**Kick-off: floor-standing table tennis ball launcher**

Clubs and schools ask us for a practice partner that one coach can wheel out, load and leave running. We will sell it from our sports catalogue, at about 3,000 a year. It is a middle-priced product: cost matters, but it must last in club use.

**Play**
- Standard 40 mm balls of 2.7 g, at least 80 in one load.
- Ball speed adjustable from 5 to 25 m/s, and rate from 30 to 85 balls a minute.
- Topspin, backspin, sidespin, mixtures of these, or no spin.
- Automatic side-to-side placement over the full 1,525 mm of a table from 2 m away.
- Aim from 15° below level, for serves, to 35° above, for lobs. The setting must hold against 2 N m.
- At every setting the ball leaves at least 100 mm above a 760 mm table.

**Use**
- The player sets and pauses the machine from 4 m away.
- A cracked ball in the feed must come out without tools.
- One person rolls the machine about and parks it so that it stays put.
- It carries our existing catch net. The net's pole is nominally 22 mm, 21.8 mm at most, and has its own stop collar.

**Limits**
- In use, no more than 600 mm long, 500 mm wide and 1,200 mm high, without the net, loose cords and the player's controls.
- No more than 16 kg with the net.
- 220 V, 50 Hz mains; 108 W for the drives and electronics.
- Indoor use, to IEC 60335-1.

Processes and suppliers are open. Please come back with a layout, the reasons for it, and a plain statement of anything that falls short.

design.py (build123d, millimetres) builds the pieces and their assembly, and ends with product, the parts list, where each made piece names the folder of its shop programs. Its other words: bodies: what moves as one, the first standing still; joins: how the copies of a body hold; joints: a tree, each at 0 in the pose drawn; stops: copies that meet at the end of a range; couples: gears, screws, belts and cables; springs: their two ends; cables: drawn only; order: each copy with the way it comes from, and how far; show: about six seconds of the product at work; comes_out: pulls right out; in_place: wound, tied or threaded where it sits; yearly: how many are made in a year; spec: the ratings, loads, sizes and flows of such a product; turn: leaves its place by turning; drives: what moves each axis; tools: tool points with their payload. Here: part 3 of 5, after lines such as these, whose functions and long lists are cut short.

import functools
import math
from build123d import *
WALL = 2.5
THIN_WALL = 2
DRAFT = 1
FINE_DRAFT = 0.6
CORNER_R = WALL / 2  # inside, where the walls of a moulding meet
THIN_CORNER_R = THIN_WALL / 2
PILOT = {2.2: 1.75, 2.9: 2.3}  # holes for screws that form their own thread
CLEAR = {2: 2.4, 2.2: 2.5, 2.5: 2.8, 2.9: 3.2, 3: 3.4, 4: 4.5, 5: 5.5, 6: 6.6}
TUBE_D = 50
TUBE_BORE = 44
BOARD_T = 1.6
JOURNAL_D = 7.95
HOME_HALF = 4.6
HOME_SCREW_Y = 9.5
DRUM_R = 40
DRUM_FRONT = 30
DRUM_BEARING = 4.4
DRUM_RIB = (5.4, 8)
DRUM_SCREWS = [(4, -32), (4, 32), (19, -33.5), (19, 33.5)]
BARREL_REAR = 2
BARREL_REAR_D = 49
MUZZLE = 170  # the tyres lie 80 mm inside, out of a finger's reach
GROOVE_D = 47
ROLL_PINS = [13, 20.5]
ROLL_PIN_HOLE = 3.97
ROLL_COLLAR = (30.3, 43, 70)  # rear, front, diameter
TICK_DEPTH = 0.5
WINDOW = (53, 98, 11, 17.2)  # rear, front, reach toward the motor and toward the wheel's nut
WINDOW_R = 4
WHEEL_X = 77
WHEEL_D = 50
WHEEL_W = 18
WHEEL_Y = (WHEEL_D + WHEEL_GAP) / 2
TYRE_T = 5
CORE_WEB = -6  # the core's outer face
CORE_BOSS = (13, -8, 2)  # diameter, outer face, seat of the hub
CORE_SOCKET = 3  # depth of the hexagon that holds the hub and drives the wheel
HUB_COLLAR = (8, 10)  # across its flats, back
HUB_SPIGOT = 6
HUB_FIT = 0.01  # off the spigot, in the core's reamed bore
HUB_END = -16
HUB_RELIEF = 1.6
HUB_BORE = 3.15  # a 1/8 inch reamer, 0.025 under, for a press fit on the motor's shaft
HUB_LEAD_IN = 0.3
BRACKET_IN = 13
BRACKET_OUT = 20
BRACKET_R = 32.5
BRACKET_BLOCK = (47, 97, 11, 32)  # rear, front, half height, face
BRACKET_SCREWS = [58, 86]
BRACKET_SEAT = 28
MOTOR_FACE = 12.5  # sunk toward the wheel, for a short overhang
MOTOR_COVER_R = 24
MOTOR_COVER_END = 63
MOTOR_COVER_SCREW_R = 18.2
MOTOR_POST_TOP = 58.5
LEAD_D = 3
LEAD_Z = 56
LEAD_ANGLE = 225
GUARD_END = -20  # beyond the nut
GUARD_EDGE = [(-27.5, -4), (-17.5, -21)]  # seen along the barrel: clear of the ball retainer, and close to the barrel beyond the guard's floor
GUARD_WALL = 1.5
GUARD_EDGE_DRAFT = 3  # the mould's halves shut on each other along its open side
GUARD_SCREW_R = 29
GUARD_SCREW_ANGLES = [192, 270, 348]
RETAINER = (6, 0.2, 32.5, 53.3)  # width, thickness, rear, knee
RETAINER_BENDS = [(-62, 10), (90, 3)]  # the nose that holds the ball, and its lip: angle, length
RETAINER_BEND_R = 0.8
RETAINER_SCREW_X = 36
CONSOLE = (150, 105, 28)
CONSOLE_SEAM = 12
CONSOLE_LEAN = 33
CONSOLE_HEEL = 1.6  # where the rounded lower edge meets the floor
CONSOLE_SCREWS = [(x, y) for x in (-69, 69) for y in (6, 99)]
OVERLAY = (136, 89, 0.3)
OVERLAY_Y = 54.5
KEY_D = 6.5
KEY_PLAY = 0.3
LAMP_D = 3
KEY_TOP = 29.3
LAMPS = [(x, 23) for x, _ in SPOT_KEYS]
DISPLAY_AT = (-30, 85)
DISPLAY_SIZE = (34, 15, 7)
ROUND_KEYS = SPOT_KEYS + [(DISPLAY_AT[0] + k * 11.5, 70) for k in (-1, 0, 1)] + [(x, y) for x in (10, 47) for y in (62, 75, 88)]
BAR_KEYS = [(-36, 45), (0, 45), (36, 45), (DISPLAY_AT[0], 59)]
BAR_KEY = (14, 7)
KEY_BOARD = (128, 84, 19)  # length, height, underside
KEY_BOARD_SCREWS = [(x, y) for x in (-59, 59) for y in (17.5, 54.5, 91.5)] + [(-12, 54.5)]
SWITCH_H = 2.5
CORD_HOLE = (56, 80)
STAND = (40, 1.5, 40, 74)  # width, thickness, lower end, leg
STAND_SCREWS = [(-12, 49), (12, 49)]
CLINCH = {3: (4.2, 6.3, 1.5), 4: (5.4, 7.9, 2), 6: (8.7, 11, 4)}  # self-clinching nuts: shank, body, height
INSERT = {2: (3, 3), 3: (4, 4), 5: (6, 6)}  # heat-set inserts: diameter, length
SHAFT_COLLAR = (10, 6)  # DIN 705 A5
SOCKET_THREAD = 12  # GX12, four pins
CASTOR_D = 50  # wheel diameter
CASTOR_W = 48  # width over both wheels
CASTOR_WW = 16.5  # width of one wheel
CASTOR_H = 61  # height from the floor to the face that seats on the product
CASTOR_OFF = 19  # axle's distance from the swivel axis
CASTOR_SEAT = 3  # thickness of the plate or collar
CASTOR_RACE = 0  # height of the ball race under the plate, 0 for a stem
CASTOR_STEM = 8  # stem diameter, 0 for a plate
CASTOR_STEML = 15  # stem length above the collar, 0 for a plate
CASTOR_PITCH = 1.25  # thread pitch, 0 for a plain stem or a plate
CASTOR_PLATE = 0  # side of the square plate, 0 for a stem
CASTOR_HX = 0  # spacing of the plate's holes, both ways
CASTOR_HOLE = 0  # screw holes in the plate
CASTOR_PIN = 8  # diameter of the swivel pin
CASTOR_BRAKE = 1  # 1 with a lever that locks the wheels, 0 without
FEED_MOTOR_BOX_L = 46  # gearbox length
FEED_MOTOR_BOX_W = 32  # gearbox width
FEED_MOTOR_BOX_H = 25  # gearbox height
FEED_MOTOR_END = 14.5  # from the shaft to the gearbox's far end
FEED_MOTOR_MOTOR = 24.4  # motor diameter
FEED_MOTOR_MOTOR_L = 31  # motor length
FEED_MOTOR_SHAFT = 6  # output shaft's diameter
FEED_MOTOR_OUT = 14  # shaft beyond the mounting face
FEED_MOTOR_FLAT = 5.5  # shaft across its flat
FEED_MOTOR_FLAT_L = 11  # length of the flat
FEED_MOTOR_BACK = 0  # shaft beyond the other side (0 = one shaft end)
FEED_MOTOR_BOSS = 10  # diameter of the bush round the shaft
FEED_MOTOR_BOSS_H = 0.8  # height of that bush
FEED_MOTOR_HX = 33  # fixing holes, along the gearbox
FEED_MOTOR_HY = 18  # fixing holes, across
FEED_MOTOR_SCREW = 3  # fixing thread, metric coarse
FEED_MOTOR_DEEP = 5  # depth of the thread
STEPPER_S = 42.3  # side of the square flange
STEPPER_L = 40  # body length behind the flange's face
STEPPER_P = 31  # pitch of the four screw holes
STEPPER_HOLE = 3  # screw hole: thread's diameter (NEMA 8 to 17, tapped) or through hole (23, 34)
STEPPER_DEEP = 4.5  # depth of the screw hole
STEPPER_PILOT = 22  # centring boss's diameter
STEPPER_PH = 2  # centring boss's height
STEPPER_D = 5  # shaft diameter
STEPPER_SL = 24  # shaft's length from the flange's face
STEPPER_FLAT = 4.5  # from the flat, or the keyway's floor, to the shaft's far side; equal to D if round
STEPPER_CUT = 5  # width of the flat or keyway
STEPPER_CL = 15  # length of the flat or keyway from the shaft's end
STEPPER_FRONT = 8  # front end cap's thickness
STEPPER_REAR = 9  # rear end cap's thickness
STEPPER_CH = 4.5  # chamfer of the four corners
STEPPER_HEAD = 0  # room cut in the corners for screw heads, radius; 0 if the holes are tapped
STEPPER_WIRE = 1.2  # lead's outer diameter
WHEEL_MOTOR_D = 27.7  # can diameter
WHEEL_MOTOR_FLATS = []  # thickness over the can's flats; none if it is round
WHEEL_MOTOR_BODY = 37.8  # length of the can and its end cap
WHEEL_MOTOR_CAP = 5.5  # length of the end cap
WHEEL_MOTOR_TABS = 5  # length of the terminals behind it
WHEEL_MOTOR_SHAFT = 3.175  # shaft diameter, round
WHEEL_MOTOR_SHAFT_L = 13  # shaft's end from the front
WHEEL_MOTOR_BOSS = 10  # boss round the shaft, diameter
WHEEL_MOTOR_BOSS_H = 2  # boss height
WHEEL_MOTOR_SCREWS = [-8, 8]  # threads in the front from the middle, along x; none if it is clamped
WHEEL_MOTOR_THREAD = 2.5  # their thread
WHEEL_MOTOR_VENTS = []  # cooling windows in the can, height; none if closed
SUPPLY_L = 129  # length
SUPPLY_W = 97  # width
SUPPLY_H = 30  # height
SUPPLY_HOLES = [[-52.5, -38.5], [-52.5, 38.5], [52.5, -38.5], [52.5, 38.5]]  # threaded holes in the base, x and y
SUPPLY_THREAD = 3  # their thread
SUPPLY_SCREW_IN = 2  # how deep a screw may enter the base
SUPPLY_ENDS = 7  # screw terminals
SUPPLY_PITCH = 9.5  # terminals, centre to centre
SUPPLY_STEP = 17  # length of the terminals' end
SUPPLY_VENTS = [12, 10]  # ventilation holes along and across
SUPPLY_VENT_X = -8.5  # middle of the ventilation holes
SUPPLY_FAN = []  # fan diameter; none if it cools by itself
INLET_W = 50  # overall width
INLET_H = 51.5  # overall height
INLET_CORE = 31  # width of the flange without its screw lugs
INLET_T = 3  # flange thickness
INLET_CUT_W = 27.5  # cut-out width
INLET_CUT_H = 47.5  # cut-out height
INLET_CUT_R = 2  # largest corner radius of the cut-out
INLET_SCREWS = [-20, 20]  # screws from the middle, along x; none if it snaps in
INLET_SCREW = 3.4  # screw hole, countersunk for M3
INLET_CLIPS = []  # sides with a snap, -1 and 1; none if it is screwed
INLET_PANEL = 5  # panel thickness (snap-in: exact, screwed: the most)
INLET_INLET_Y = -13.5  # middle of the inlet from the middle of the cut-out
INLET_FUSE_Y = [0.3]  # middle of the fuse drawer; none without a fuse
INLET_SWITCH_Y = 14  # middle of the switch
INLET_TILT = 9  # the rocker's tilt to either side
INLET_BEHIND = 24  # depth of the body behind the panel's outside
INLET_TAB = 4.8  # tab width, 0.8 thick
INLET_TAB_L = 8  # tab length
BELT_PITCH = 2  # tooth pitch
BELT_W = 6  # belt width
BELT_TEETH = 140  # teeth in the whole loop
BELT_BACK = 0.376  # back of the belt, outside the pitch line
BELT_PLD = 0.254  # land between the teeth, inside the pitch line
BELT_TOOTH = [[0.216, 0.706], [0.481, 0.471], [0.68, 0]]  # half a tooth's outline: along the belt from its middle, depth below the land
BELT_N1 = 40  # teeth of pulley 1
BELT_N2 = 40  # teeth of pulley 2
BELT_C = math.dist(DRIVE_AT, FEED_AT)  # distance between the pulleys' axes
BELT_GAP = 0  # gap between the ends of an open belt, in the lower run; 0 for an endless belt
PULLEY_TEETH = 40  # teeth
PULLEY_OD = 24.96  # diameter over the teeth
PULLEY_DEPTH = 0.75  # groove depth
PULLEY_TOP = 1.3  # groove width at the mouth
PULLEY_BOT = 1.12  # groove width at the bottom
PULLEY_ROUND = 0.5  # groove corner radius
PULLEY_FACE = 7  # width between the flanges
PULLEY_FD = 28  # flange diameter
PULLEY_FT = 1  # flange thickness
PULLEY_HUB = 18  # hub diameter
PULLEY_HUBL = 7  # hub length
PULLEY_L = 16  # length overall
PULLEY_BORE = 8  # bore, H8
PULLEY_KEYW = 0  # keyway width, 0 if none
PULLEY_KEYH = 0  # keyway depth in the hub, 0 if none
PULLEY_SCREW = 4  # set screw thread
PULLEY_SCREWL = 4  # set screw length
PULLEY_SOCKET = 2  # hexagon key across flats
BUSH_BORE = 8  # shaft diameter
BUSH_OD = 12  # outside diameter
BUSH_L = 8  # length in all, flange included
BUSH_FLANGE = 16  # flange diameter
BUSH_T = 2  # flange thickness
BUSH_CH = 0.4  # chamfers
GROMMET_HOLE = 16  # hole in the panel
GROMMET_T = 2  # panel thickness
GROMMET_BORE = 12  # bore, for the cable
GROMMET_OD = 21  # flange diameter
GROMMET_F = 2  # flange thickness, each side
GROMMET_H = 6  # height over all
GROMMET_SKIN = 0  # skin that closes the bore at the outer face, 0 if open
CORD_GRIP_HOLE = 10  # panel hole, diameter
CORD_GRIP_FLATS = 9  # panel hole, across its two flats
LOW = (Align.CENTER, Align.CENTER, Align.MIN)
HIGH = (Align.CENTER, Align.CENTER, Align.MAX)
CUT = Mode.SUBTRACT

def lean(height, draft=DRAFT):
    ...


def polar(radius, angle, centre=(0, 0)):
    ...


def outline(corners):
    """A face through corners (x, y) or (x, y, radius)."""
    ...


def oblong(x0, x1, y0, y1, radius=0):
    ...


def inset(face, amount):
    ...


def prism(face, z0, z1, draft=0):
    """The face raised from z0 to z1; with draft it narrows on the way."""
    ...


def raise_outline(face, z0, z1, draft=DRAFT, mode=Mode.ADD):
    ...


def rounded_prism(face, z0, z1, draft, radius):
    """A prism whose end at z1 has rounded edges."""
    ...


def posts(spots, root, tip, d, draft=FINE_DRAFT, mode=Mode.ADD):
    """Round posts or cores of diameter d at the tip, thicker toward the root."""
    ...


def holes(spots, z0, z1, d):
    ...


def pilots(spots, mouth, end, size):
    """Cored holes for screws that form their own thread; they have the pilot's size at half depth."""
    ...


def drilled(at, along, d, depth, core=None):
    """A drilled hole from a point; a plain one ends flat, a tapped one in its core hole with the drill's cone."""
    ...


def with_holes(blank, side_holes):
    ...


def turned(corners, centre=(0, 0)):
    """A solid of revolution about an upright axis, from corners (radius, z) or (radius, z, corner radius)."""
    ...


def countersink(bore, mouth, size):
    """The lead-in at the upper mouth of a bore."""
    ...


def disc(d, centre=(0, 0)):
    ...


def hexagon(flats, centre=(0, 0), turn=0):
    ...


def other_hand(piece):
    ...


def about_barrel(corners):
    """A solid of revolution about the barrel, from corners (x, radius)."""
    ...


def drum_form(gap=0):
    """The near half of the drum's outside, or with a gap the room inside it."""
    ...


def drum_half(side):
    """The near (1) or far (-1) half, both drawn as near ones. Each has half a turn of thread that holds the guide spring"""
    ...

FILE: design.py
def drum_bosses(d):
    room = drum_form(WALL / 2)
    for spot in DRUM_SCREWS:
        with BuildPart(mode=Mode.PRIVATE) as boss:
            posts([spot], DRUM_R, 0, d)
            add(room, mode=Mode.INTERSECT)
        add(boss.part)


def make_near_drum():
    with BuildPart() as half:
        add(drum_half(1))
        drum_bosses(5.8)
        pilots(DRUM_SCREWS, 0, 14, 2.9)
    return half.part


def make_far_drum():
    with BuildPart() as half:
        add(drum_half(-1))
        drum_bosses(8.6)
        posts(DRUM_SCREWS, DRUM_R, WALL + 0.5, 5.7, mode=CUT)
        holes(DRUM_SCREWS, 0, DRUM_R, CLEAR[2.9])
    return other_hand(half.part)


def barrel_grooves():
    """From, to: the groove that the drum's rib holds, and the O-ring's."""
    ring = DRUM_FRONT - DRUM_BEARING / 2
    return [(DRUM_RIB[0] - 0.1, DRUM_RIB[1] + 0.1), (ring - 1.35, ring + 1.35)]


def make_barrel():
    rear, front, shut, free = WINDOW
    with BuildPart() as barrel:
        add(about_barrel([(BARREL_REAR, TUBE_BORE / 2 + 1), (BARREL_REAR, BARREL_REAR_D / 2 - 0.5), (BARREL_REAR + 0.5, BARREL_REAR_D / 2), (DRUM_RIB[1], BARREL_REAR_D / 2), (DRUM_RIB[1], TUBE_D / 2),
                          (MUZZLE - 0.5, TUBE_D / 2), (MUZZLE, TUBE_D / 2 - 0.5), (MUZZLE, TUBE_BORE / 2), (BARREL_REAR + 1, TUBE_BORE / 2)]))
        for x0, x1 in barrel_grooves():
            add(about_barrel([(x0, GROOVE_D / 2), (x0, TUBE_D), (x1, TUBE_D), (x1, GROOVE_D / 2)]), mode=CUT)
        for turn in (0, 180):
            add(prism(oblong(rear, front, -free, shut, WINDOW_R), 0, TUBE_D).moved(Rot(90 + turn, 0, 0)), mode=CUT)
        holes([(x, 0) for x in BRACKET_SCREWS], -TUBE_D, TUBE_D, 3)
        for x in ROLL_PINS:
            drilled((x, 0, 0), (0, 1, 0), ROLL_PIN_HOLE, TUBE_D)
        drilled((RETAINER_SCREW_X, 0, 0), (0, 1, 0), 2.5, TUBE_D)
    return barrel.part


def make_roll_collar():
    rear, front, d = ROLL_COLLAR
    length, bore = front - rear, TUBE_D / 2 + 0.1
    with BuildPart() as collar:
        add(turned([(d / 2, 0), (d / 2 - 0.3, length - 4), (d / 2 - 4, length, 1), (bore, length), (bore + 0.12, 0), (bore + 2, 0), (bore + 2.2, length - WALL), (d / 2 - 5, length - WALL), (d / 2 - 2.6, length - 5), (d / 2 - 2.3, 0)]))
        for k in range(8):  # ticks for the eight spins
            with Locations(Location((0, 0), 45 * k)):
                raise_outline(oblong(bore + 1.5, d / 2 - 3, -0.5, 0.5), length + 1, length - TICK_DEPTH, 0, CUT)
        notch = RETAINER[0] / 2 + 0.4  # over the ball retainer and its screw
        raise_outline(oblong(-notch, notch, bore - 1, bore + 2.8), 0, length, FINE_DRAFT, CUT)
    return collar.part


def make_ball_retainer():
    """A long leaf whose nose holds the waiting ball on the barrel's floor, 4 mm short of the tyres."""
    width, thick, rear, knee = RETAINER
    points, way = [(rear, TUBE_D / 2 + thick / 2), (knee, TUBE_D / 2 + thick / 2)], 0
    for angle, length in RETAINER_BENDS:
        way += angle
        points.append(polar(length, way, points[-1]))
    with BuildPart() as retainer:
        with BuildSketch():
            with BuildLine():
                FilletPolyline(*points, radius=RETAINER_BEND_R + thick / 2)
            trace(line_width=thick)
        extrude(amount=width / 2, both=True)
        drilled((RETAINER_SCREW_X, 0, 0), (0, 1, 0), CLEAR[2.5], TUBE_D)
    return retainer.part


MOTOR_AT = (WHEEL_X, -WHEEL_Y)


def motor_cover_screws(centre=MOTOR_AT):
    return [polar(MOTOR_COVER_SCREW_R, 90 * k, centre) for k in range(4)]


def guard_screws():
    return [polar(GUARD_SCREW_R, angle, MOTOR_AT) for angle in GUARD_SCREW_ANGLES]


def motor_screws():
    return [(MOTOR_AT[0] + x, MOTOR_AT[1]) for x in WHEEL_MOTOR_SCREWS]


def make_motor_bracket():
    """The lower wheel's bracket; the upper one is the same piece, turned about the barrel."""
    rear, front, half, face = BRACKET_BLOCK
    spots, well, roof = [(x, 0) for x in BRACKET_SCREWS], WHEEL_MOTOR_D + 0.6, BRACKET_OUT - WALL
    floor = MOTOR_FACE - WALL
    with BuildSketch() as plate:
        add(disc(2 * BRACKET_R, MOTOR_AT))
        add(outline([(rear + 1, -half), (MOTOR_AT[0] - BRACKET_R + 1, -WHEEL_Y), (MOTOR_AT[0] + BRACKET_R - 4, 12 - WHEEL_Y), (front - 1, -half - 4), (front - 1, -half)]))
    with BuildSketch() as pocket:
        add(inset(plate.face(), WALL))
        add(oblong(0, 2 * MUZZLE, -TUBE_D / 2, 0), mode=CUT)
    with BuildPart() as saddle:
        add(about_barrel([(rear, 0), (rear, TUBE_D / 2 + 3), (front, TUBE_D / 2 + 3), (front, 0)]))
        raise_outline(oblong(rear + 0.3, front - 0.3, -TUBE_D, 0), roof, face, DRAFT, Mode.INTERSECT)
    with BuildPart() as bracket:
        raise_outline(plate.face(), BRACKET_IN, BRACKET_OUT)
        raise_outline(pocket.face(), BRACKET_IN, roof, DRAFT, CUT)
        posts([MOTOR_AT], roof + 0.5, floor, well + 2 * THIN_WALL, DRAFT)
        posts(guard_screws(), roof + 0.5, BRACKET_IN, 6.2, DRAFT)
        add(saddle.part)
        block = prism(oblong(rear, front, -half, half, 2), roof, face, DRAFT)
        add(block.fillet(1, block.faces().sort_by(Axis.Z)[-1].edges()))
        posts(motor_cover_screws(), BRACKET_OUT, MOTOR_POST_TOP, 5.8)
        raise_outline(oblong(rear + WALL, front - WALL, WALL - half, half - WALL, 1), roof, face - WALL, DRAFT, CUT)
        posts(spots, face - 1, TUBE_D / 2 - 1, 10)
        add(about_barrel([(0, 0), (0, TUBE_D / 2), (2 * MUZZLE, TUBE_D / 2), (2 * MUZZLE, 0)]), mode=CUT)
        posts([MOTOR_AT], MOTOR_POST_TOP, MOTOR_FACE, well, mode=CUT)
        holes([MOTOR_AT], floor, MOTOR_FACE, WHEEL_MOTOR_BOSS + 0.1)
        holes(motor_screws(), floor, MOTOR_FACE, CLEAR[2.5])
        posts(spots, face, BRACKET_SEAT, 6.2, mode=CUT)
        holes(spots, BRACKET_OUT, face, CLEAR[3])
        pilots(motor_cover_screws(), MOTOR_POST_TOP, MOTOR_POST_TOP - 14, 2.9)
        holes([polar(MOTOR_COVER_SCREW_R + 0.5, angle, MOTOR_AT) for angle in (225, 315)], BRACKET_IN, BRACKET_OUT, 4)  # air for the motor
        posts(guard_screws(), BRACKET_OUT, BRACKET_OUT - 2, 4.5, mode=CUT)
        holes(guard_screws(), BRACKET_IN, BRACKET_OUT, CLEAR[2.2])
    return bracket.part


def motor_cover_moulding():
    radius, end, roof, screws = MOTOR_COVER_R, MOTOR_COVER_END, MOTOR_COVER_END - THIN_WALL, motor_cover_screws((0, 0))
    slope = lean(end - BRACKET_OUT, FINE_DRAFT)
    with BuildPart() as cover:
        add(turned([(radius - 1.8, BRACKET_OUT), (radius, BRACKET_OUT), (radius - slope, end, 1.2), (12, end), (7, end + 3.2, 12), (0, end + 3.2), (0, roof + 3.2), (6.5, roof + 3.2, 10), (11.5, roof), (radius - 1.8 - slope, roof)]))
        posts(screws, roof + 1, MOTOR_POST_TOP, 8.4)
        posts(screws, end + 1, end - 2.5, 5.7, mode=CUT)
        holes(screws, end - 5, end, CLEAR[2.9])
        holes([polar(6, 20 + 120 * k) for k in range(3)], roof, end + 4, 2.6)  # vents
    return cover.part


def lead_hole():
    return (*polar(MOTOR_COVER_R, LEAD_ANGLE), LEAD_Z), (*polar(-1, LEAD_ANGLE), 0), LEAD_D + 0.5, 5


def make_motor_cover():
    return with_holes(motor_cover_moulding(), [lead_hole()])


def guard_opening():
    """The room that the guard leaves for the barrel, seen along it; it lets the guard slide on from the nut's side."""
    (edge, knee), foot = GUARD_EDGE
    top = BRACKET_IN + 1
    return outline([(edge, knee), foot, (0, foot[1]), (0, top), (edge - lean(top - knee, GUARD_EDGE_DRAFT), top)])


def make_guard():
    slope, floor = lean(BRACKET_IN - GUARD_END), GUARD_END + GUARD_WALL
    with BuildPart() as guard:
        add(turned([(0, GUARD_END), (BRACKET_R - slope, GUARD_END, 1.5), (BRACKET_R, BRACKET_IN), (BRACKET_R - GUARD_WALL, BRACKET_IN), (BRACKET_R - GUARD_WALL - slope, floor), (0, floor)], MOTOR_AT))
        extrude(Plane.YZ * guard_opening(), 2 * MUZZLE, both=True, mode=CUT)
        with Locations(*[Location(spot, angle) for spot, angle in zip(guard_screws(), GUARD_SCREW_ANGLES)]):
            raise_outline(outline([(-2.5, -2.5, 2.4), (2.6, -2.5), (2.6, 2.5), (-2.5, 2.5, 2.4)]), floor - 0.5, BRACKET_IN, FINE_DRAFT)
        pilots(guard_screws(), BRACKET_IN, BRACKET_IN - 10, 2.2)
    return guard.part


def wheel_core_moulding():
    """The rim is thickest at the middle, so that the tyre is keyed to it."""
    half, rim, (boss, outer, inner) = WHEEL_W / 2, WHEEL_D / 2 - TYRE_T, CORE_BOSS
    web, bore, mouth = CORE_WEB + WALL, HUB_SPIGOT / 2 - 0.3, inner + CORE_SOCKET
    with BuildPart() as core:
        add(turned([(bore, outer), (boss / 2, outer), (boss / 2 + 0.1, CORE_WEB, CORNER_R), (rim - WALL - 0.1, CORE_WEB, CORNER_R), (rim - WALL, -half), *tyre_seat(), (rim - WALL + 0.2, half),
                    (rim - WALL, web, CORNER_R), (boss / 2 + 0.1, web, CORNER_R), (boss / 2, mouth), (bore, mouth)]))
        raise_outline(hexagon(HUB_COLLAR[0] + 0.15), inner, mouth, 0, CUT)
    return core.part


def core_bore():
    """Reamed after moulding; the tyre is then moulded true to it."""
    _, outer, inner = CORE_BOSS
    return (0, 0, outer), (0, 0, 1), HUB_SPIGOT, inner - outer + CORE_SOCKET + 2


def make_wheel_core():
    return with_holes(wheel_core_moulding(), [core_bore()])


def tyre_seat():
    half, rim = WHEEL_W / 2, WHEEL_D / 2 - TYRE_T
    return [(rim, -half), (rim + 0.4, 0), (rim, half)]


def make_tyre():
    half, radius = WHEEL_W / 2, WHEEL_D / 2
    with BuildPart() as tyre:
        add(turned([*tyre_seat(), (radius, half, 1), (radius, -half, 1)]))
    return tyre.part


def hub_profile():
    """Outside of the wheel hub, from the thread's end to the hexagon."""
    _, outer, inner = CORE_BOSS
    step, spigot = outer + 2, (HUB_SPIGOT - HUB_FIT) / 2
    return [(2, HUB_END), (2.5, HUB_END + 0.5), (2.5, step - HUB_RELIEF), (2, step - HUB_RELIEF), (2, step), (spigot - 0.3, step), (spigot, step + 0.3), (spigot, inner)]


def hub_depth():
    """The motor's shaft stops on the end of the reamed bore."""
    return HUB_COLLAR[1] - MOTOR_FACE + WHEEL_MOTOR_SHAFT_L


def make_wheel_hub():
    """Its hexagon lies in the wheel's, so that the wheel is driven by it, and holds it while the nut is turned."""
    (flats, back), inner = HUB_COLLAR, CORE_BOSS[2]
    with BuildPart() as hub:
        add(turned([(0, HUB_END), *hub_profile(), (0, inner)]))
        raise_outline(hexagon(flats), inner, back, 0)
        drilled((0, 0, back), (0, 0, -1), HUB_BORE, hub_depth(), (3, hub_depth() + 0.6))
        add(countersink(HUB_BORE, back, HUB_LEAD_IN), mode=CUT)
    return hub.part


# Console


def console_outline(gap=0):
    return oblong(gap - CONSOLE[0] / 2, CONSOLE[0] / 2 - gap, gap, CONSOLE[1] - gap, 5 - gap)


def around(centre, size, grow=0, radius=0):
    return oblong(centre[0] - size[0] / 2 - grow, centre[0] + size[0] / 2 + grow, centre[1] - size[1] / 2 - grow, centre[1] + size[1] / 2 + grow, radius)


def key_faces(grow=0):
    return [disc(KEY_D + 2 * grow, spot) for spot in ROUND_KEYS] + [around(spot, BAR_KEY, grow, 1) for spot in BAR_KEYS]


def panel_openings():
    return key_faces(KEY_PLAY) + [disc(LAMP_D, spot) for spot in LAMPS] + [around(DISPLAY_AT, DISPLAY_SIZE, KEY_PLAY, 1)]

def make_console_front():
    face, board = CONSOLE[2], KEY_BOARD[2] + BOARD_T
    roof = face - THIN_WALL
    with BuildPart() as shell:
        raise_outline(console_outline(), CONSOLE_SEAM, face)
        fillet(shell.faces().sort_by(Axis.Z)[-1].edges(), 2)
        add(rounded_prism(console_outline(THIN_WALL), CONSOLE_SEAM, roof, DRAFT, THIN_CORNER_R), mode=CUT)
        posts(CONSOLE_SCREWS, roof + 0.5, CONSOLE_SEAM, 6)
        posts(KEY_BOARD_SCREWS, roof + 0.5, board, 5)
        pilots(CONSOLE_SCREWS, CONSOLE_SEAM, roof - 0.5, 2.9)
        holes(KEY_BOARD_SCREWS, board, roof, PILOT[2.2])
        raise_outline(around((0, OVERLAY_Y), OVERLAY, 0.2, 2), face, face - OVERLAY[2], 0, CUT)
        add([prism(opening, roof, face) for opening in panel_openings()], mode=CUT)
    return shell.part


def cord_opening():
    with BuildSketch() as opening:
        with Locations(CORD_HOLE):
            Circle(CORD_GRIP_HOLE / 2)
            Rectangle(CORD_GRIP_HOLE, CORD_GRIP_FLATS, mode=Mode.INTERSECT)
    return opening.face()


def make_console_back():
    with BuildPart() as shell:
        raise_outline(console_outline(), CONSOLE_SEAM, 0)
        fillet(shell.faces().sort_by(Axis.Z)[0].edges(), 2)
        add(rounded_prism(console_outline(THIN_WALL), CONSOLE_SEAM, THIN_WALL, DRAFT, THIN_CORNER_R), mode=CUT)
        posts(CONSOLE_SCREWS, 1, CONSOLE_SEAM, 9.4)
        posts(CONSOLE_SCREWS, 0, CONSOLE_SEAM - WALL, 5.8, mode=CUT)
        holes(CONSOLE_SCREWS, 0, CONSOLE_SEAM, CLEAR[2.9])
        posts(STAND_SCREWS, 1, 10, 6)
        holes(STAND_SCREWS, 0, 10, PILOT[2.9])
        raise_outline(cord_opening(), 0, THIN_WALL, 0, CUT)
    return shell.part


def make_overlay():
    with BuildPart() as overlay:
        raise_outline(around((0, OVERLAY_Y), OVERLAY, 0, 2), 0, OVERLAY[2], 0)
        add([prism(opening, 0, OVERLAY[2]) for opening in panel_openings()], mode=CUT)
    return overlay.part


def make_key_mat():
    roof, board = CONSOLE[2] - THIN_WALL, KEY_BOARD[2] + BOARD_T
    web = roof - 1
    with BuildSketch() as sheet:
        add(outline([(-60, 26.5), (60, 26.5), (60, 50.5), (54, 50.5), (54, 94), (3, 94), (3, 75.5), (-54, 75.5), (-54, 50.5), (-60, 50.5)]))
        add(disc(6.5, KEY_BOARD_SCREWS[-1]), mode=CUT)
    with BuildPart() as mat:
        raise_outline(sheet.face(), web, roof, 0)
        add([prism(face, roof, KEY_TOP, 2) for face in key_faces()])
        posts(ROUND_KEYS + BAR_KEYS, web, board + SWITCH_H + 0.3, 3, 2)
        posts([(-50, 39), (-18, 39), (18, 39), (50, 39), (-50, 64), (28, 55), (28, 90), (-3, 68)], web, board, 3, 2)  # feet that stand on the board
    return mat.part


def make_key_board():
    with BuildPart() as board:
        raise_outline(around((0, OVERLAY_Y), KEY_BOARD), 0, BOARD_T, 0)
        holes(KEY_BOARD_SCREWS, 0, BOARD_T, 2.7)
    return board.part


def stand_leg():
    """Length of the stand's leg below the console's back, so that both stand on the floor."""
    return (STAND[3] - STAND[1] - CONSOLE_HEEL) * math.tan(math.radians(CONSOLE_LEAN))


def make_console_stand():
    width, thick, lower, leg = STAND
    with BuildPart() as stand:
        extrude(Plane.YZ * outline([(lower, 0), (leg, 0, 2 * thick), (leg, -stand_leg()), (leg - thick, -stand_leg()), (leg - thick, -thick, thick), (lower, -thick)]), width / 2, both=True)
        holes(STAND_SCREWS, -thick, 0, CLEAR[2.9])
    return stand.part


# Standard parts, with the face that bears on the work at z = 0 and the shank toward -z


def screw_head(head, height):
    return [(head / 2, 0), (head / 2, 0.5 * height), (0.3 * head, height), (0, height)]


def make_pan_screw(d, length, head, height, point=0.1):
    """A cross-recess screw; one for plastics has a longer point."""
    tip = (0.1 * d, 0.8 * d) if point > 0.5 else (0.38 * d, 0.12 * d)
    with BuildPart() as screw:
        add(turned([(0, -length), (tip[0], -length), (d / 2, tip[1] - length), (d / 2, 0), *screw_head(head, height)]))
        for turn in (0, 90):
            with Locations((0, 0, height)):
                Box(0.5 * head, 0.13 * head, 0.55 * height, rotation=(0, 0, turn), align=HIGH, mode=CUT)
    return screw.part


def make_tapping_screw(d, length, point=1):
    return make_pan_screw(d, length, *{2.2: (4.2, 1.8), 2.9: (5.5, 2.4)}[d], point)


def make_machine_screw(d, length):
    return make_pan_screw(d, length, *{2: (4, 1.6), 2.5: (5, 2.1), 3: (5.6, 2.4), 4: (8, 3.1)}[d])


def make_socket_screw(d, length, head, key):
    with BuildPart() as screw:
        add(turned([(0, -length), (0.4 * d, -length), (d / 2, 0.1 * d - length), (d / 2, 0), *head]))
        raise_outline(hexagon(key), head[-1][1], head[-1][1] - 0.4 * d, 0, CUT)
    return screw.part


def make_cap_screw(d, length, head, key):
    return make_socket_screw(d, length, [(head / 2, 0), (head / 2, d), (0, d)], key)


def make_button_screw(d, length, head, key):
    return make_socket_screw(d, length, [(head / 2, 0), (head / 2, 0.1 * d), (0.45 * head, 0.25 * d), (0.25 * head, 0.55 * d), (0, 0.55 * d)], key)


def make_countersunk_screw(d, length):
    with BuildPart() as screw:
        add(turned([(0, -length), (d / 2, -length), (d / 2, -0.62 * d), (1.12 * d, 0), (0, 0)]))
        raise_outline(hexagon(2), 0, -1.3, 0, CUT)
    return screw.part


def make_set_screw(d, length):
    with BuildPart() as screw:
        add(turned([(0, -length), (0.38 * d, -length), (d / 2, 0.12 * d - length), (d / 2, 0), (0, 0)]))
        raise_outline(hexagon(d / 2), 0, -0.45 * d, 0, CUT)
    return screw.part


def make_hexagon_bolt(d, length, flats, height):
    with BuildPart() as bolt:
        posts([(0, 0)], 0, -length, d, 0)
        raise_outline(hexagon(flats), 0, height, 0)
    return bolt.part


def make_thumb_screw(d, length, head, height):
    with BuildPart() as screw:
        add(turned([(0, -length), (d / 2, -length), (d / 2, 0), (head / 2, 0, 0.8), (head / 2, height, 1.2), (head / 2 - 2.5, height), (head / 2 - 3, height - 0.6), (0, height - 0.6)]))
        holes([polar(head / 2 + 0.2, 15 * k) for k in range(24)], 0, height, 1)
    return screw.part


def make_nut(d, flats, height):
    with BuildPart() as nut:
        raise_outline(hexagon(flats), 0, height, 0)
        holes([(0, 0)], 0, height, d)
    return nut.part


def make_lock_nut(d, flats, height, whole):
    with BuildPart() as nut:
        add(make_nut(d, flats, height))
        add(turned([(d / 2, height), (0.47 * flats, height), (0.4 * flats, whole), (d / 2, whole)]))
    return nut.part


def make_insert(d):
    outer, length = INSERT[d]
    with BuildPart() as insert:
        add(turned([(d / 2, 0), (outer / 2, 0), (outer / 2, -length), (d / 2, -length)]))
    return insert.part


def make_shaft_collar():
    d, height = SHAFT_COLLAR
    return with_holes(make_washer(STEPPER_D + 0.02, d, height), [((0, 0, height / 2), (1, 0, 0), 3, d)])


def make_washer(bore, d, thick):
    with BuildPart() as washer:
        add(turned([(bore / 2, 0), (d / 2, 0), (d / 2, thick), (bore / 2, thick)]))
    return washer.part


def make_dowel(d, length):
    with BuildPart() as dowel:
        Cylinder(d / 2, length, align=LOW)
        chamfer(dowel.edges().filter_by(GeomType.CIRCLE), 0.1 * d)
    return dowel.part


def make_e_clip():
    with BuildPart() as clip:
        add(make_washer(6, 12, 0.7))
        raise_outline(outline([(0, -2.5), (7, -3.2), (7, 3.2), (0, 2.5)]), 0, 0.7, 0, CUT)
    return clip.part


def make_clinch_nut(d):
    shank, body, height = CLINCH[d]
    with BuildPart() as nut:
        add(turned([(d / 2, -0.9), (shank / 2, -0.9), (shank / 2, 0), (body / 2, 0), (body / 2, height), (d / 2, height)]))
    return nut.part


def make_o_ring():
    with BuildPart() as o_ring:
        Torus(GROOVE_D / 2 + 1, 1)
    return o_ring.part


def make_infrared_diode():
    with BuildPart() as diode:
        add(turned([(0, 0), (1.9, 0), (1.9, 1), (1.5, 1), (1.5, 5.2, 1.4), (0, 5.2)]))
        posts([(-1.25, 0), (1.25, 0)], 0, -4, 0.5, 0)
    return diode.part


def make_home_sensor():
    with BuildPart() as sensor:
        raise_outline(oblong(-3, 3, -HOME_SCREW_Y - 3, HOME_SCREW_Y + 3, 2.5), 0, 2, 0)
        raise_outline(oblong(-HOME_HALF, HOME_HALF, -3, 3), 0, 11, 0)
        raise_outline(oblong(-1.7, 1.7, -3, 3), 4, 11, 0, CUT)
        holes([(0, -HOME_SCREW_Y), (0, HOME_SCREW_Y)], 0, 2, CLEAR[2.2])
    return sensor.part


def make_display():
    """Three digits of seven segments; its pins are left off"""
    with BuildPart() as display:
        raise_outline(around((0, 0), DISPLAY_SIZE), 0, DISPLAY_SIZE[2], 0)
        with BuildSketch(Plane.XY.offset(DISPLAY_SIZE[2])):
            with GridLocations(11, 0, 3, 1):
                with GridLocations(0, 5.4, 1, 3):
                    Rectangle(4.6, 1.1)
                with GridLocations(6.2, 5.4, 2, 2):
                    Rectangle(1.1, 4.4)
        extrude(amount=-0.4, mode=CUT)
    return display.part


def make_console_socket():
    with BuildPart() as socket:
        add(turned([(0, -6.5), (6, -6.5), (6, -2), (7.5, -2), (7.5, 0), (SOCKET_THREAD / 2, 0), (SOCKET_THREAD / 2, 9.5), (4.8, 9.5), (4.8, 1), (0, 1)]))
        posts([polar(2.7, 45 + 90 * k) for k in range(4)], -6.5, -10, 1.4, 0)
    return socket.part


def make_console_plug():
    with BuildPart() as plug:
        add(turned([(0, 1), (4.65, 1), (4.65, 9.5), (SOCKET_THREAD / 2, 9.5), (SOCKET_THREAD / 2, 4.5), (7.5, 4.5), (7.5, 13), (6.5, 13), (6.5, 27), (4, 35), (0, 35)]))
    return plug.part


# Bought units


def make_castor_mount():
    down = (Align.CENTER, Align.CENTER, Align.MAX)
    with BuildPart() as mount:
        if CASTOR_PLATE:
            Box(CASTOR_PLATE, CASTOR_PLATE, CASTOR_SEAT, align=down)
            fillet(mount.edges().filter_by(Axis.Z), 4)
            with GridLocations(CASTOR_HX, CASTOR_HX, 2, 2):
                Cylinder(CASTOR_HOLE / 2, 3 * CASTOR_SEAT, mode=Mode.SUBTRACT)
            Cylinder(CASTOR_PLATE * 0.36, CASTOR_SEAT + CASTOR_RACE, align=down)  # ball race
        else:
            Cylinder(CASTOR_STEM / 2, CASTOR_STEML, align=(Align.CENTER, Align.CENTER, Align.MIN))
            chamfer(mount.edges().sort_by(Axis.Z)[-1], 1)
            if CASTOR_PITCH:  # hexagon for the spanner
                with BuildSketch():
                    RegularPolygon(CASTOR_STEM * 0.8, 6, major_radius=False)
                extrude(amount=-CASTOR_SEAT)
            else:
                Cylinder(CASTOR_STEM * 0.75, CASTOR_SEAT, align=down)
                with Locations((0, 0, CASTOR_STEML * 0.7)):  # groove of the spring ring
                    Torus(CASTOR_STEM / 2 + 0.4, 1, mode=Mode.SUBTRACT)
        Cylinder(CASTOR_PIN / 2, CASTOR_SEAT + CASTOR_RACE + CASTOR_D * 0.45, align=down)
    return mount.part


def make_castor_hood():
    axle = CASTOR_D / 2 - CASTOR_H
    gap = CASTOR_W - 2 * CASTOR_WW
    with BuildPart() as hood:
        with BuildSketch(Plane.XZ):
            with Locations((CASTOR_OFF, axle)):
                Circle(CASTOR_D / 2 + 3)
                Rectangle(3 * CASTOR_D, 3 * CASTOR_D, rotation=35, align=(Align.CENTER, Align.MAX), mode=Mode.SUBTRACT)
        extrude(amount=CASTOR_W / 2 - 0.5, both=True)
        fillet(hood.edges().filter_by(GeomType.CIRCLE), 1.5)
        with Locations((0, 0, -CASTOR_SEAT - CASTOR_RACE - 0.2)):  # the boss that turns on the pin
            Cylinder(gap / 2 + 1.5, CASTOR_D * 0.5, align=(Align.CENTER, Align.CENTER, Align.MAX))
        if CASTOR_BRAKE:
            with Locations((CASTOR_OFF + CASTOR_D * 0.39, 0, axle + CASTOR_D * 0.42)):
                Box(CASTOR_D * 0.26, CASTOR_W * 0.5, 3.5)
        with Locations(Location((CASTOR_OFF, 0, axle), (90, 0, 0))):
            Cylinder(CASTOR_D * 0.3, gap)
        for s in (-1, 1):  # room for the wheels
            with Locations(Location((CASTOR_OFF, s * (CASTOR_W + gap) / 4, axle), (90, 0, 0))):
                Cylinder(CASTOR_D / 2 + 1, CASTOR_WW, mode=Mode.SUBTRACT)
        with Locations(Location((CASTOR_OFF, 0, axle), (90, 0, 0))):
            Cylinder(3, CASTOR_W - 8)  # steel axle
        Cylinder(CASTOR_PIN / 2 + 0.1, 2 * (CASTOR_SEAT + CASTOR_RACE + CASTOR_D * 0.45 + 0.2), mode=Mode.SUBTRACT)
    return hood.part


def castor_helper(side):
    with BuildPart() as wheel:
        with Locations(Location((CASTOR_OFF, side * (CASTOR_W - CASTOR_WW + 0.3) / 2, CASTOR_D / 2 - CASTOR_H), (90, 0, 0))):
            Cylinder(CASTOR_D / 2, CASTOR_WW - 0.3)
            fillet(wheel.edges().filter_by(GeomType.CIRCLE), 2.5)
        with Locations(Location((CASTOR_OFF, side * CASTOR_W / 2, CASTOR_D / 2 - CASTOR_H), (90, 0, 0))):
            Cylinder(CASTOR_D * 0.36, 3, mode=Mode.SUBTRACT)  # the disc lies in from the tread
        with Locations(Location((CASTOR_OFF, side * (CASTOR_W / 2 - 1.5), CASTOR_D / 2 - CASTOR_H), (90, 0, 0))):
            Cylinder(CASTOR_D * 0.12, 3)  # hub, level with the tread
        with Locations(Location((CASTOR_OFF, 0, CASTOR_D / 2 - CASTOR_H), (90, 0, 0))):
            Cylinder(3.1, CASTOR_W - 7.8, mode=Mode.SUBTRACT)
    return wheel.part


def make_castor_left_wheel():
    return castor_helper(1)


def make_castor_right_wheel():
    return castor_helper(-1)


def make_feed_motor_gearbox():
    mid = FEED_MOTOR_END - FEED_MOTOR_BOX_L / 2
    with BuildPart() as gearbox:
        with Locations((mid, 0, -FEED_MOTOR_BOX_H / 2)):
            Box(FEED_MOTOR_BOX_L, FEED_MOTOR_BOX_W, FEED_MOTOR_BOX_H)
        fillet(gearbox.edges().filter_by(Axis.Z), 3)
        with BuildSketch(Plane.XY.offset(-2)):
            with Locations((mid, 0)):
                RectangleRounded(FEED_MOTOR_BOX_L, FEED_MOTOR_BOX_W, 3)
                RectangleRounded(FEED_MOTOR_BOX_L - 0.8, FEED_MOTOR_BOX_W - 0.8, 2.6, mode=Mode.SUBTRACT)
        extrude(amount=-0.4, mode=Mode.SUBTRACT)  # the joint under the cover plate
        with Locations((0, 0, FEED_MOTOR_BOSS_H / 2)):
            Cylinder(FEED_MOTOR_BOSS / 2, FEED_MOTOR_BOSS_H)
        with Locations((0, 0, -FEED_MOTOR_BOX_H / 2)):
            Cylinder(FEED_MOTOR_SHAFT / 2 + 0.05, 2 * FEED_MOTOR_BOX_H, mode=Mode.SUBTRACT)
        with Locations(*[(mid + x * FEED_MOTOR_HX / 2, y * FEED_MOTOR_HY / 2, -FEED_MOTOR_DEEP / 2) for x in (-1, 1) for y in (-1, 1)]):
            Cylinder(FEED_MOTOR_SCREW / 2, FEED_MOTOR_DEEP, mode=Mode.SUBTRACT)
    return gearbox.part


def make_feed_motor_can():
    back = FEED_MOTOR_END - FEED_MOTOR_BOX_L - FEED_MOTOR_MOTOR_L
    with BuildPart() as motor:
        with Locations(Location((back + FEED_MOTOR_MOTOR_L / 2, 0, -FEED_MOTOR_BOX_H / 2), (0, 90, 0))):
            Cylinder(FEED_MOTOR_MOTOR / 2, FEED_MOTOR_MOTOR_L)
        fillet(motor.faces().sort_by(Axis.X)[0].edges(), 1.5)
        with Locations(Location((back - 1.2, 0, -FEED_MOTOR_BOX_H / 2), (0, 90, 0))):
            Cylinder(FEED_MOTOR_MOTOR * 0.2, 2.4)  # the rear bearing
    return motor.part


def make_feed_motor_tags():
    back = FEED_MOTOR_END - FEED_MOTOR_BOX_L - FEED_MOTOR_MOTOR_L
    with BuildPart() as tags:
        with Locations((back - 4, FEED_MOTOR_MOTOR * 0.33, -FEED_MOTOR_BOX_H / 2), (back - 4, -FEED_MOTOR_MOTOR * 0.33, -FEED_MOTOR_BOX_H / 2)):
            Box(8, 0.5, 2.8)
            Cylinder(0.6, 3, rotation=(90, 0, 0), mode=Mode.SUBTRACT)
    return tags.part


def make_feed_motor_shaft():
    with BuildPart() as shaft:
        with Locations((0, 0, (FEED_MOTOR_OUT - FEED_MOTOR_BOX_H - FEED_MOTOR_BACK) / 2)):
            Cylinder(FEED_MOTOR_SHAFT / 2, FEED_MOTOR_OUT + FEED_MOTOR_BOX_H + FEED_MOTOR_BACK)
        chamfer(shaft.edges().filter_by(GeomType.CIRCLE), 0.4)
        with Locations((FEED_MOTOR_FLAT, 0, FEED_MOTOR_OUT - FEED_MOTOR_FLAT_L / 2)):
            Box(FEED_MOTOR_SHAFT, FEED_MOTOR_SHAFT, FEED_MOTOR_FLAT_L, mode=Mode.SUBTRACT)
        if FEED_MOTOR_BACK:
            with Locations((FEED_MOTOR_FLAT, 0, FEED_MOTOR_FLAT_L / 2 - FEED_MOTOR_BOX_H - FEED_MOTOR_BACK)):
                Box(FEED_MOTOR_SHAFT, FEED_MOTOR_SHAFT, FEED_MOTOR_FLAT_L, mode=Mode.SUBTRACT)
    return shaft.part


def stepper_helper(top, tall):
    """A length of the body behind the flange, with room for the screw heads."""
    with BuildPart() as block:
        with Locations((0, 0, top - tall / 2)):
            Box(STEPPER_S, STEPPER_S, tall)
        chamfer(block.edges().filter_by(Axis.Z), STEPPER_CH)
        if STEPPER_HEAD:
            for a in (45, 135, 225, 315):
                with Locations(Location((0, 0, 0), (0, 0, a)) * Location((STEPPER_P * 0.7071, 0, top - tall / 2))):
                    Cylinder(STEPPER_HEAD, tall, mode=Mode.SUBTRACT)
                    Box(STEPPER_S, 2 * STEPPER_HEAD, tall, align=(Align.MIN, Align.CENTER, Align.CENTER), mode=Mode.SUBTRACT)
    return block.part


def make_stepper_caps():
    with BuildPart() as caps:
        with Locations((0, 0, -STEPPER_FRONT / 2)):
            Box(STEPPER_S, STEPPER_S, STEPPER_FRONT)
        chamfer(caps.edges().filter_by(Axis.Z), STEPPER_CH)
        with Locations((0, 0, STEPPER_PH / 2)):
            Cylinder(STEPPER_PILOT / 2, STEPPER_PH)
        with Locations((0, 0, STEPPER_PH)):
            Hole(STEPPER_D / 2 + 0.1, STEPPER_PH + STEPPER_FRONT - 1)
            CounterBoreHole(STEPPER_D / 2 + 0.1, STEPPER_D * 0.9, 0.6, STEPPER_PH + 1)  # shallow recess in front of the bearing
        with Locations(*[(x, y, 0) for x in (-STEPPER_P / 2, STEPPER_P / 2) for y in (-STEPPER_P / 2, STEPPER_P / 2)]):
            Hole(STEPPER_HOLE / 2, STEPPER_DEEP)
        add(stepper_helper(STEPPER_REAR - STEPPER_L, STEPPER_REAR))
        with Locations((0, -STEPPER_S / 2, STEPPER_REAR * 0.6 - STEPPER_L)):
            Box(4 * STEPPER_WIRE + 1.5, 4, STEPPER_WIRE + 1.5, mode=Mode.SUBTRACT)  # where the leads come out
        if not STEPPER_HEAD:
            with Locations(*[(x, y, -STEPPER_L + 0.6) for x in (-STEPPER_P / 2, STEPPER_P / 2) for y in (-STEPPER_P / 2, STEPPER_P / 2)]):
                Cylinder((STEPPER_S - STEPPER_P) / 4, 1.2, mode=Mode.SUBTRACT)  # the case screws' heads lie in these
    return caps.part


def make_stepper_stator():
    return stepper_helper(-STEPPER_FRONT, STEPPER_L - STEPPER_FRONT - STEPPER_REAR)


def make_stepper_shaft():
    low = 1.2 - STEPPER_FRONT
    with BuildPart() as shaft:
        with Locations((0, 0, (STEPPER_SL + low) / 2)):
            Cylinder(STEPPER_D / 2, STEPPER_SL - low)
        chamfer(shaft.edges().group_by(Axis.Z)[-1], 0.06 * STEPPER_D)
        if STEPPER_FLAT < STEPPER_D:
            with Locations((0, STEPPER_FLAT - STEPPER_D / 2, STEPPER_SL - STEPPER_CL / 2)):
                Box(STEPPER_CUT, STEPPER_D, STEPPER_CL, align=(Align.CENTER, Align.MIN, Align.CENTER), mode=Mode.SUBTRACT)
    return shaft.part


def make_stepper_leads():
    with BuildPart() as leads:  # the first 12 mm of about 300
        with Locations(*[Location((k * STEPPER_WIRE * 1.05, -STEPPER_S / 2 - 5, STEPPER_REAR * 0.6 - STEPPER_L), (90, 0, 0)) for k in (-1.5, -0.5, 0.5, 1.5)]):
            Cylinder(STEPPER_WIRE / 2, 14)
    return leads.part


def wheel_motor_helper(width, top, length):
    with BuildSketch(Plane.XY.offset(top)) as outline:
        Circle(width / 2)
        for flats in WHEEL_MOTOR_FLATS:
            Rectangle(width + 1, flats + width - WHEEL_MOTOR_D, mode=Mode.INTERSECT)
    return extrude(outline.sketch, -length)


def make_wheel_motor():
    top = Align.CENTER, Align.CENTER, Align.MAX
    with BuildPart() as motor:
        add(wheel_motor_helper(WHEEL_MOTOR_D, 0, WHEEL_MOTOR_BODY - WHEEL_MOTOR_CAP))
        fillet(motor.faces().sort_by(Axis.Z)[-1].edges(), 0.9)  # the can is drawn from sheet
        add(wheel_motor_helper(WHEEL_MOTOR_D - 1, WHEEL_MOTOR_CAP - WHEEL_MOTOR_BODY, WHEEL_MOTOR_CAP))  # plastic end cap
        Cylinder(WHEEL_MOTOR_BOSS / 2, WHEEL_MOTOR_BOSS_H, align=(Align.CENTER, Align.CENTER, Align.MIN))
        Cylinder(WHEEL_MOTOR_SHAFT / 2 + 0.02, 2 * WHEEL_MOTOR_BOSS_H + 2, mode=Mode.SUBTRACT)
        with Locations((0, 0, -WHEEL_MOTOR_BODY)):
            Cylinder(WHEEL_MOTOR_BOSS / 2, WHEEL_MOTOR_TABS / 2, align=top)  # rear bearing
        with Locations((-WHEEL_MOTOR_D * 0.33, 0, -WHEEL_MOTOR_BODY), (WHEEL_MOTOR_D * 0.33, 0, -WHEEL_MOTOR_BODY)):
            Box(0.4, WHEEL_MOTOR_D * 0.1, WHEEL_MOTOR_TABS, align=top)  # terminals
        for x in WHEEL_MOTOR_SCREWS:
            with Locations((x, 0, 0)):
                Cylinder(WHEEL_MOTOR_THREAD / 2, 6, mode=Mode.SUBTRACT)
        for high in WHEEL_MOTOR_VENTS:
            with Locations((0, WHEEL_MOTOR_D / 2, -high), (0, -WHEEL_MOTOR_D / 2, -high)):
                Box(WHEEL_MOTOR_D * 0.35, 4, high, mode=Mode.SUBTRACT)
    return motor.part


def make_wheel_motor_shaft():
    with BuildPart() as shaft:
        with Locations((0, 0, -WHEEL_MOTOR_BOSS_H - 0.9)):
            Cylinder(WHEEL_MOTOR_SHAFT / 2, WHEEL_MOTOR_SHAFT_L + WHEEL_MOTOR_BOSS_H + 0.9, align=(Align.CENTER, Align.CENTER, Align.MIN))
        chamfer(shaft.edges().group_by(Axis.Z)[-1], 0.2)
    return shaft.part


def make_supply():
    edge = SUPPLY_L / 2 - SUPPLY_STEP  # the cover ends here, the terminals begin
    side = -SUPPLY_W / 2 + 3 + SUPPLY_ENDS * SUPPLY_PITCH / 2  # middle of the terminals
    low = Align.CENTER, Align.CENTER, Align.MIN
    with BuildPart() as supply:
        with Locations((-SUPPLY_STEP / 2, 0, 0)):
            Box(SUPPLY_L - SUPPLY_STEP, SUPPLY_W, SUPPLY_H, align=low)
        Box(SUPPLY_L, SUPPLY_W, 1.5, align=low)
        with Locations((edge + SUPPLY_STEP / 2 - 1, side, 0)):
            Box(SUPPLY_STEP - 2, SUPPLY_ENDS * SUPPLY_PITCH + 1.5, SUPPLY_H - 13, align=low)
        with Locations(*[(edge + SUPPLY_STEP / 2 - 1, side + (k - SUPPLY_ENDS / 2) * SUPPLY_PITCH, 0) for k in range(SUPPLY_ENDS + 1)]):
            Box(SUPPLY_STEP - 2, 1.5, SUPPLY_H - 5, align=low)
        with Locations(*[(edge + SUPPLY_STEP / 2, side + (k + 0.5 - SUPPLY_ENDS / 2) * SUPPLY_PITCH, SUPPLY_H - 13) for k in range(SUPPLY_ENDS)]):
            Cylinder(SUPPLY_PITCH * 0.35, 2.5, align=low)  # terminal screws
        with Locations(*[(edge + SUPPLY_STEP / 2, side + (k + 0.5 - SUPPLY_ENDS / 2) * SUPPLY_PITCH, SUPPLY_H - 10.5) for k in range(SUPPLY_ENDS)]):
            Box(SUPPLY_PITCH * 0.6, 1, 1.6, mode=Mode.SUBTRACT)
        with Locations(Location((edge, SUPPLY_W / 2 - 5, SUPPLY_H / 2), (0, 90, 0))):
            Cylinder(2.5, 4, align=low)  # trims the output voltage
        with Locations((SUPPLY_VENT_X, 0, SUPPLY_H)):
            with GridLocations(8, 8, *SUPPLY_VENTS):
                Cylinder(2.5, 2, mode=Mode.SUBTRACT)
        for fan in SUPPLY_FAN:
            with BuildSketch(Plane.XY.offset(SUPPLY_H)):
                with Locations((-SUPPLY_L / 2 + fan / 2 + 8, 0)):
                    for r in (1, 0.78, 0.56):
                        Circle(r * fan / 2)
                        Circle(r * fan / 2 - 4, mode=Mode.SUBTRACT)
                    Rectangle(fan, 3, mode=Mode.SUBTRACT)
                    Rectangle(3, fan, mode=Mode.SUBTRACT)
            extrude(amount=-1, mode=Mode.SUBTRACT)
        with Locations(*[(x, y, 0) for x, y in SUPPLY_HOLES]):
            Cylinder(SUPPLY_THREAD / 2, SUPPLY_SCREW_IN, align=low, mode=Mode.SUBTRACT)
    return supply.part


def make_supply_terminal_cover():
    edge = SUPPLY_L / 2 - SUPPLY_STEP
    with BuildPart() as cover:
        with Locations((edge + 0.3, -SUPPLY_W / 2 + 3 + SUPPLY_ENDS * SUPPLY_PITCH / 2, SUPPLY_H - 0.5)):
            Box(SUPPLY_STEP - 0.3, SUPPLY_ENDS * SUPPLY_PITCH + 1.5, 1.2, align=(Align.MIN, Align.CENTER, Align.MAX))
        with Locations((SUPPLY_L / 2, -SUPPLY_W / 2 + 3 + SUPPLY_ENDS * SUPPLY_PITCH / 2, SUPPLY_H - 0.5)):
            Box(1.2, SUPPLY_ENDS * SUPPLY_PITCH + 1.5, 7, align=(Align.MAX, Align.CENTER, Align.MAX))
    return cover.part


def make_inlet():
    floor = INLET_T - 16.5  # the pins stand on it
    with BuildPart() as inlet:
        with BuildSketch():
            RectangleRounded(INLET_CORE, INLET_H, 2)
            for x in INLET_SCREWS:
                with Locations((x, 0)):
                    Circle(INLET_W / 2 - abs(x))
            make_hull()
        extrude(amount=INLET_T)
        with BuildSketch():
            RectangleRounded(INLET_CUT_W - 0.4, INLET_CUT_H - 0.4, INLET_CUT_R + 0.3)
        extrude(amount=-INLET_BEHIND)
        with BuildSketch(Plane.XY.offset(INLET_T)):
            with Locations((0, INLET_INLET_Y)):
                Polygon((-12.3, -8.3), (12.3, -8.3), (12.3, 3.3), (7.3, 8.3), (-7.3, 8.3), (-12.3, 3.3), align=None)
        extrude(amount=-16.5, mode=Mode.SUBTRACT)
        with Locations((-7, INLET_INLET_Y - 2, floor - 0.5), (7, INLET_INLET_Y - 2, floor - 0.5), (0, INLET_INLET_Y + 2, floor - 0.5)):
            Box(2, 4, 15.5, align=(Align.CENTER, Align.CENTER, Align.MIN))
        with Locations((-7, INLET_INLET_Y - 2, -INLET_BEHIND), (7, INLET_INLET_Y - 2, -INLET_BEHIND), (0, INLET_INLET_Y + 2, -INLET_BEHIND), *[(x, INLET_SWITCH_Y + y, -INLET_BEHIND) for x in (-4, 4) for y in (-3.5, 3.5)]):
            Box(0.8, INLET_TAB, 2 * INLET_TAB_L)
        with Locations((0, INLET_SWITCH_Y, INLET_T)):
            Box(19.2, 13, 18, mode=Mode.SUBTRACT)  # the rocker's well
        for x in INLET_SCREWS:
            with Locations((x, 0, INLET_T)):
                CounterSinkHole(INLET_SCREW / 2, 3.2)
        for side in INLET_CLIPS:  # snaps that spring out behind the panel
            with BuildSketch(Plane.XZ):
                Polygon((side * (INLET_CUT_W / 2 - 0.5), -INLET_PANEL - 0.1), (side * (INLET_CUT_W / 2 + 1), -INLET_PANEL - 0.1), (side * (INLET_CUT_W / 2 - 0.5), -INLET_PANEL - 7), align=None)
            extrude(amount=4, both=True)
        for y in INLET_FUSE_Y:
            with BuildSketch(Plane.XY.offset(INLET_T)):
                with Locations((0, y)):
                    Rectangle(24, 8)
                    Rectangle(23, 7, mode=Mode.SUBTRACT)
                with Locations((0, y - 3)):
                    Rectangle(7, 2)  # notch to pull the drawer out
            extrude(amount=-1.5, mode=Mode.SUBTRACT)
    return inlet.part


def make_inlet_rocker():
    with BuildPart() as rocker:
        with BuildSketch(Plane.XZ):
            Polygon((-8.8, 3.2), (0, 1.8), (8.8, 3.2), (8.2, -3), (-8.2, -3), align=None)
        extrude(amount=6.3, both=True)
    return rocker.part.moved(Location((0, INLET_SWITCH_Y, INLET_T - 1), (0, -INLET_TILT, 0)))


def belt_helper(s, h):
    # the point that lies s along the loop, clockwise from the top of pulley 1, and h outside the pitch line
    r1, r2 = BELT_N1 * BELT_PITCH / (2 * math.pi), BELT_N2 * BELT_PITCH / (2 * math.pi)
    a = math.asin((r1 - r2) / BELT_C)
    run = BELT_C * math.cos(a)
    if s < run:  # upper run
        return (r1 + h) * math.sin(a) + s * math.cos(a), (r1 + h) * math.cos(a) - s * math.sin(a)
    s -= run
    if s < r2 * (math.pi - 2 * a):  # round pulley 2
        t = math.pi / 2 - a - s / r2
        return BELT_C + (r2 + h) * math.cos(t), (r2 + h) * math.sin(t)
    s -= r2 * (math.pi - 2 * a)
    if s < run:  # lower run
        return BELT_C + (r2 + h) * math.sin(a) - s * math.cos(a), -(r2 + h) * math.cos(a) - s * math.sin(a)
    t = a - math.pi / 2 - (s - run) / r1  # round pulley 1
    return (r1 + h) * math.cos(t), (r1 + h) * math.sin(t)


def make_belt():
    half = [(u, -BELT_PLD - depth) for u, depth in BELT_TOOTH]
    inside = [belt_helper((k + 0.5) * BELT_PITCH + u, h) for k in range(BELT_TEETH) for u, h in [(-u, h) for u, h in half[::-1]] + half]
    a = math.asin((BELT_N1 - BELT_N2) * BELT_PITCH / (2 * math.pi * BELT_C))
    r1, r2 = [n * BELT_PITCH / (2 * math.pi) + BELT_BACK for n in (BELT_N1, BELT_N2)]
    top1, top2 = (r1 * math.sin(a), r1 * math.cos(a)), (BELT_C + r2 * math.sin(a), r2 * math.cos(a))
    with BuildPart() as belt:
        with BuildLine(Plane.XY.offset(-BELT_W / 2)) as back:  # the smooth back
            Line(top1, top2)
            ThreePointArc(top2, (BELT_C + r2, 0), (top2[0], -top2[1]))
            Line((top2[0], -top2[1]), (top1[0], -top1[1]))
            ThreePointArc((top1[0], -top1[1]), (-r1, 0), top1)
        extrude(Face(back.wire(), [Wire.make_polygon([(x, y, -BELT_W / 2) for x, y in inside])]), amount=BELT_W, dir=(0, 0, 1))
        if BELT_GAP:  # the ends of an open belt
            with Locations((BELT_C / 2, -(r1 + r2) / 2, 0)):
                Box(BELT_GAP, r1 + r2 - 4 * BELT_BACK, BELT_W, mode=Mode.SUBTRACT)
    return belt.part


def make_pulley():
    with BuildSketch() as groove:
        Polygon((0.3, PULLEY_TOP / 2), (-PULLEY_DEPTH, PULLEY_BOT / 2), (-PULLEY_DEPTH, -PULLEY_BOT / 2), (0.3, -PULLEY_TOP / 2), align=None)
        fillet(groove.vertices().sort_by(Axis.X)[:2], PULLEY_ROUND)
    with BuildPart() as pulley:
        with Locations((0, 0, PULLEY_HUBL)):
            Cylinder(PULLEY_OD / 2 - PULLEY_DEPTH - 0.4, PULLEY_L - PULLEY_HUBL, align=(Align.CENTER, Align.CENTER, Align.MIN))
        with Locations((0, 0, PULLEY_HUBL), (0, 0, PULLEY_L - PULLEY_FT)):
            Cylinder(PULLEY_FD / 2, PULLEY_FT, align=(Align.CENTER, Align.CENTER, Align.MIN))
        Cylinder(PULLEY_HUB / 2, PULLEY_HUBL, align=(Align.CENTER, Align.CENTER, Align.MIN))
        Cylinder(PULLEY_BORE / 2, 3 * PULLEY_L, mode=Mode.SUBTRACT)
        if PULLEY_KEYW:
            with Locations((PULLEY_BORE / 4 + PULLEY_KEYH / 2, 0, 0)):
                Box(PULLEY_BORE / 2 + PULLEY_KEYH, PULLEY_KEYW, 3 * PULLEY_L, mode=Mode.SUBTRACT)
        for turn in (0, 90):  # threaded holes for the set screws
            with Locations(Location((0, 0, PULLEY_HUBL / 2), (0, 0, turn)) * Location((0, 0, 0), (0, 90, 0))):
                Cylinder(PULLEY_SCREW / 2 + 0.03, PULLEY_HUB, align=(Align.CENTER, Align.CENTER, Align.MIN), mode=Mode.SUBTRACT)
        with BuildSketch(Plane.XY.offset(PULLEY_HUBL + PULLEY_FT)):
            Circle(PULLEY_OD / 2)
            Circle(PULLEY_OD / 2 - PULLEY_DEPTH - 0.4, mode=Mode.SUBTRACT)
            with PolarLocations(PULLEY_OD / 2, PULLEY_TEETH):
                add(groove.sketch, mode=Mode.SUBTRACT)
        extrude(amount=PULLEY_FACE)
    return pulley.part


def make_pulley_set_screws():
    with BuildPart() as screws:
        for turn, start in ((0, JOURNAL_D / 2), (90, JOURNAL_D / 2)):  # both bear on the shaft
            with BuildSketch(Plane(Location((0, 0, PULLEY_HUBL / 2), (0, 0, turn)) * Location((start, 0, 0), (0, 90, 0)))):
                Circle(PULLEY_SCREW / 2)
            extrude(amount=PULLEY_SCREWL)
            with BuildSketch(Plane(Location((0, 0, PULLEY_HUBL / 2), (0, 0, turn)) * Location((start + PULLEY_SCREWL, 0, 0), (0, 90, 0)))):
                RegularPolygon(PULLEY_SOCKET / 2, 6, major_radius=False)
            extrude(amount=-PULLEY_SCREWL / 2, mode=Mode.SUBTRACT)
    return screws.part


def make_bush():
    with BuildPart() as bush:
        with Locations((0, 0, BUSH_T - BUSH_L)):
            Cylinder(BUSH_OD / 2, BUSH_L, align=(Align.CENTER, Align.CENTER, Align.MIN))
        Cylinder(BUSH_FLANGE / 2, BUSH_T, align=(Align.CENTER, Align.CENTER, Align.MIN))
        Cylinder(BUSH_BORE / 2, 3 * BUSH_L, mode=Mode.SUBTRACT)
        rims = bush.edges().filter_by(GeomType.CIRCLE).group_by(Axis.Z)
        chamfer(rims[0] + rims[-1], BUSH_CH)
    return bush.part

def make_grommet():
    with BuildPart() as grommet:
        with Locations((0, 0, GROMMET_F / 2), (0, 0, -GROMMET_T - GROMMET_F / 2)):
            Cylinder(GROMMET_OD / 2, GROMMET_F)
        fillet(grommet.edges(), 0.4 * GROMMET_F)
        with Locations((0, 0, -GROMMET_T / 2)):
            Cylinder(GROMMET_HOLE / 2, GROMMET_T)  # the groove that the panel sits in
        with Locations((0, 0, GROMMET_F - GROMMET_SKIN)):
            Cylinder(GROMMET_BORE / 2, GROMMET_H - GROMMET_SKIN, align=(Align.CENTER, Align.CENTER, Align.MAX), mode=Mode.SUBTRACT)
        rims = grommet.edges().filter_by(GeomType.CIRCLE).filter_by(lambda e: abs(e.radius - GROMMET_BORE / 2) < 0.01).sort_by(Axis.Z)
        fillet(rims[:1] if GROMMET_SKIN else rims, 0.2 * GROMMET_F)
    return grommet.part
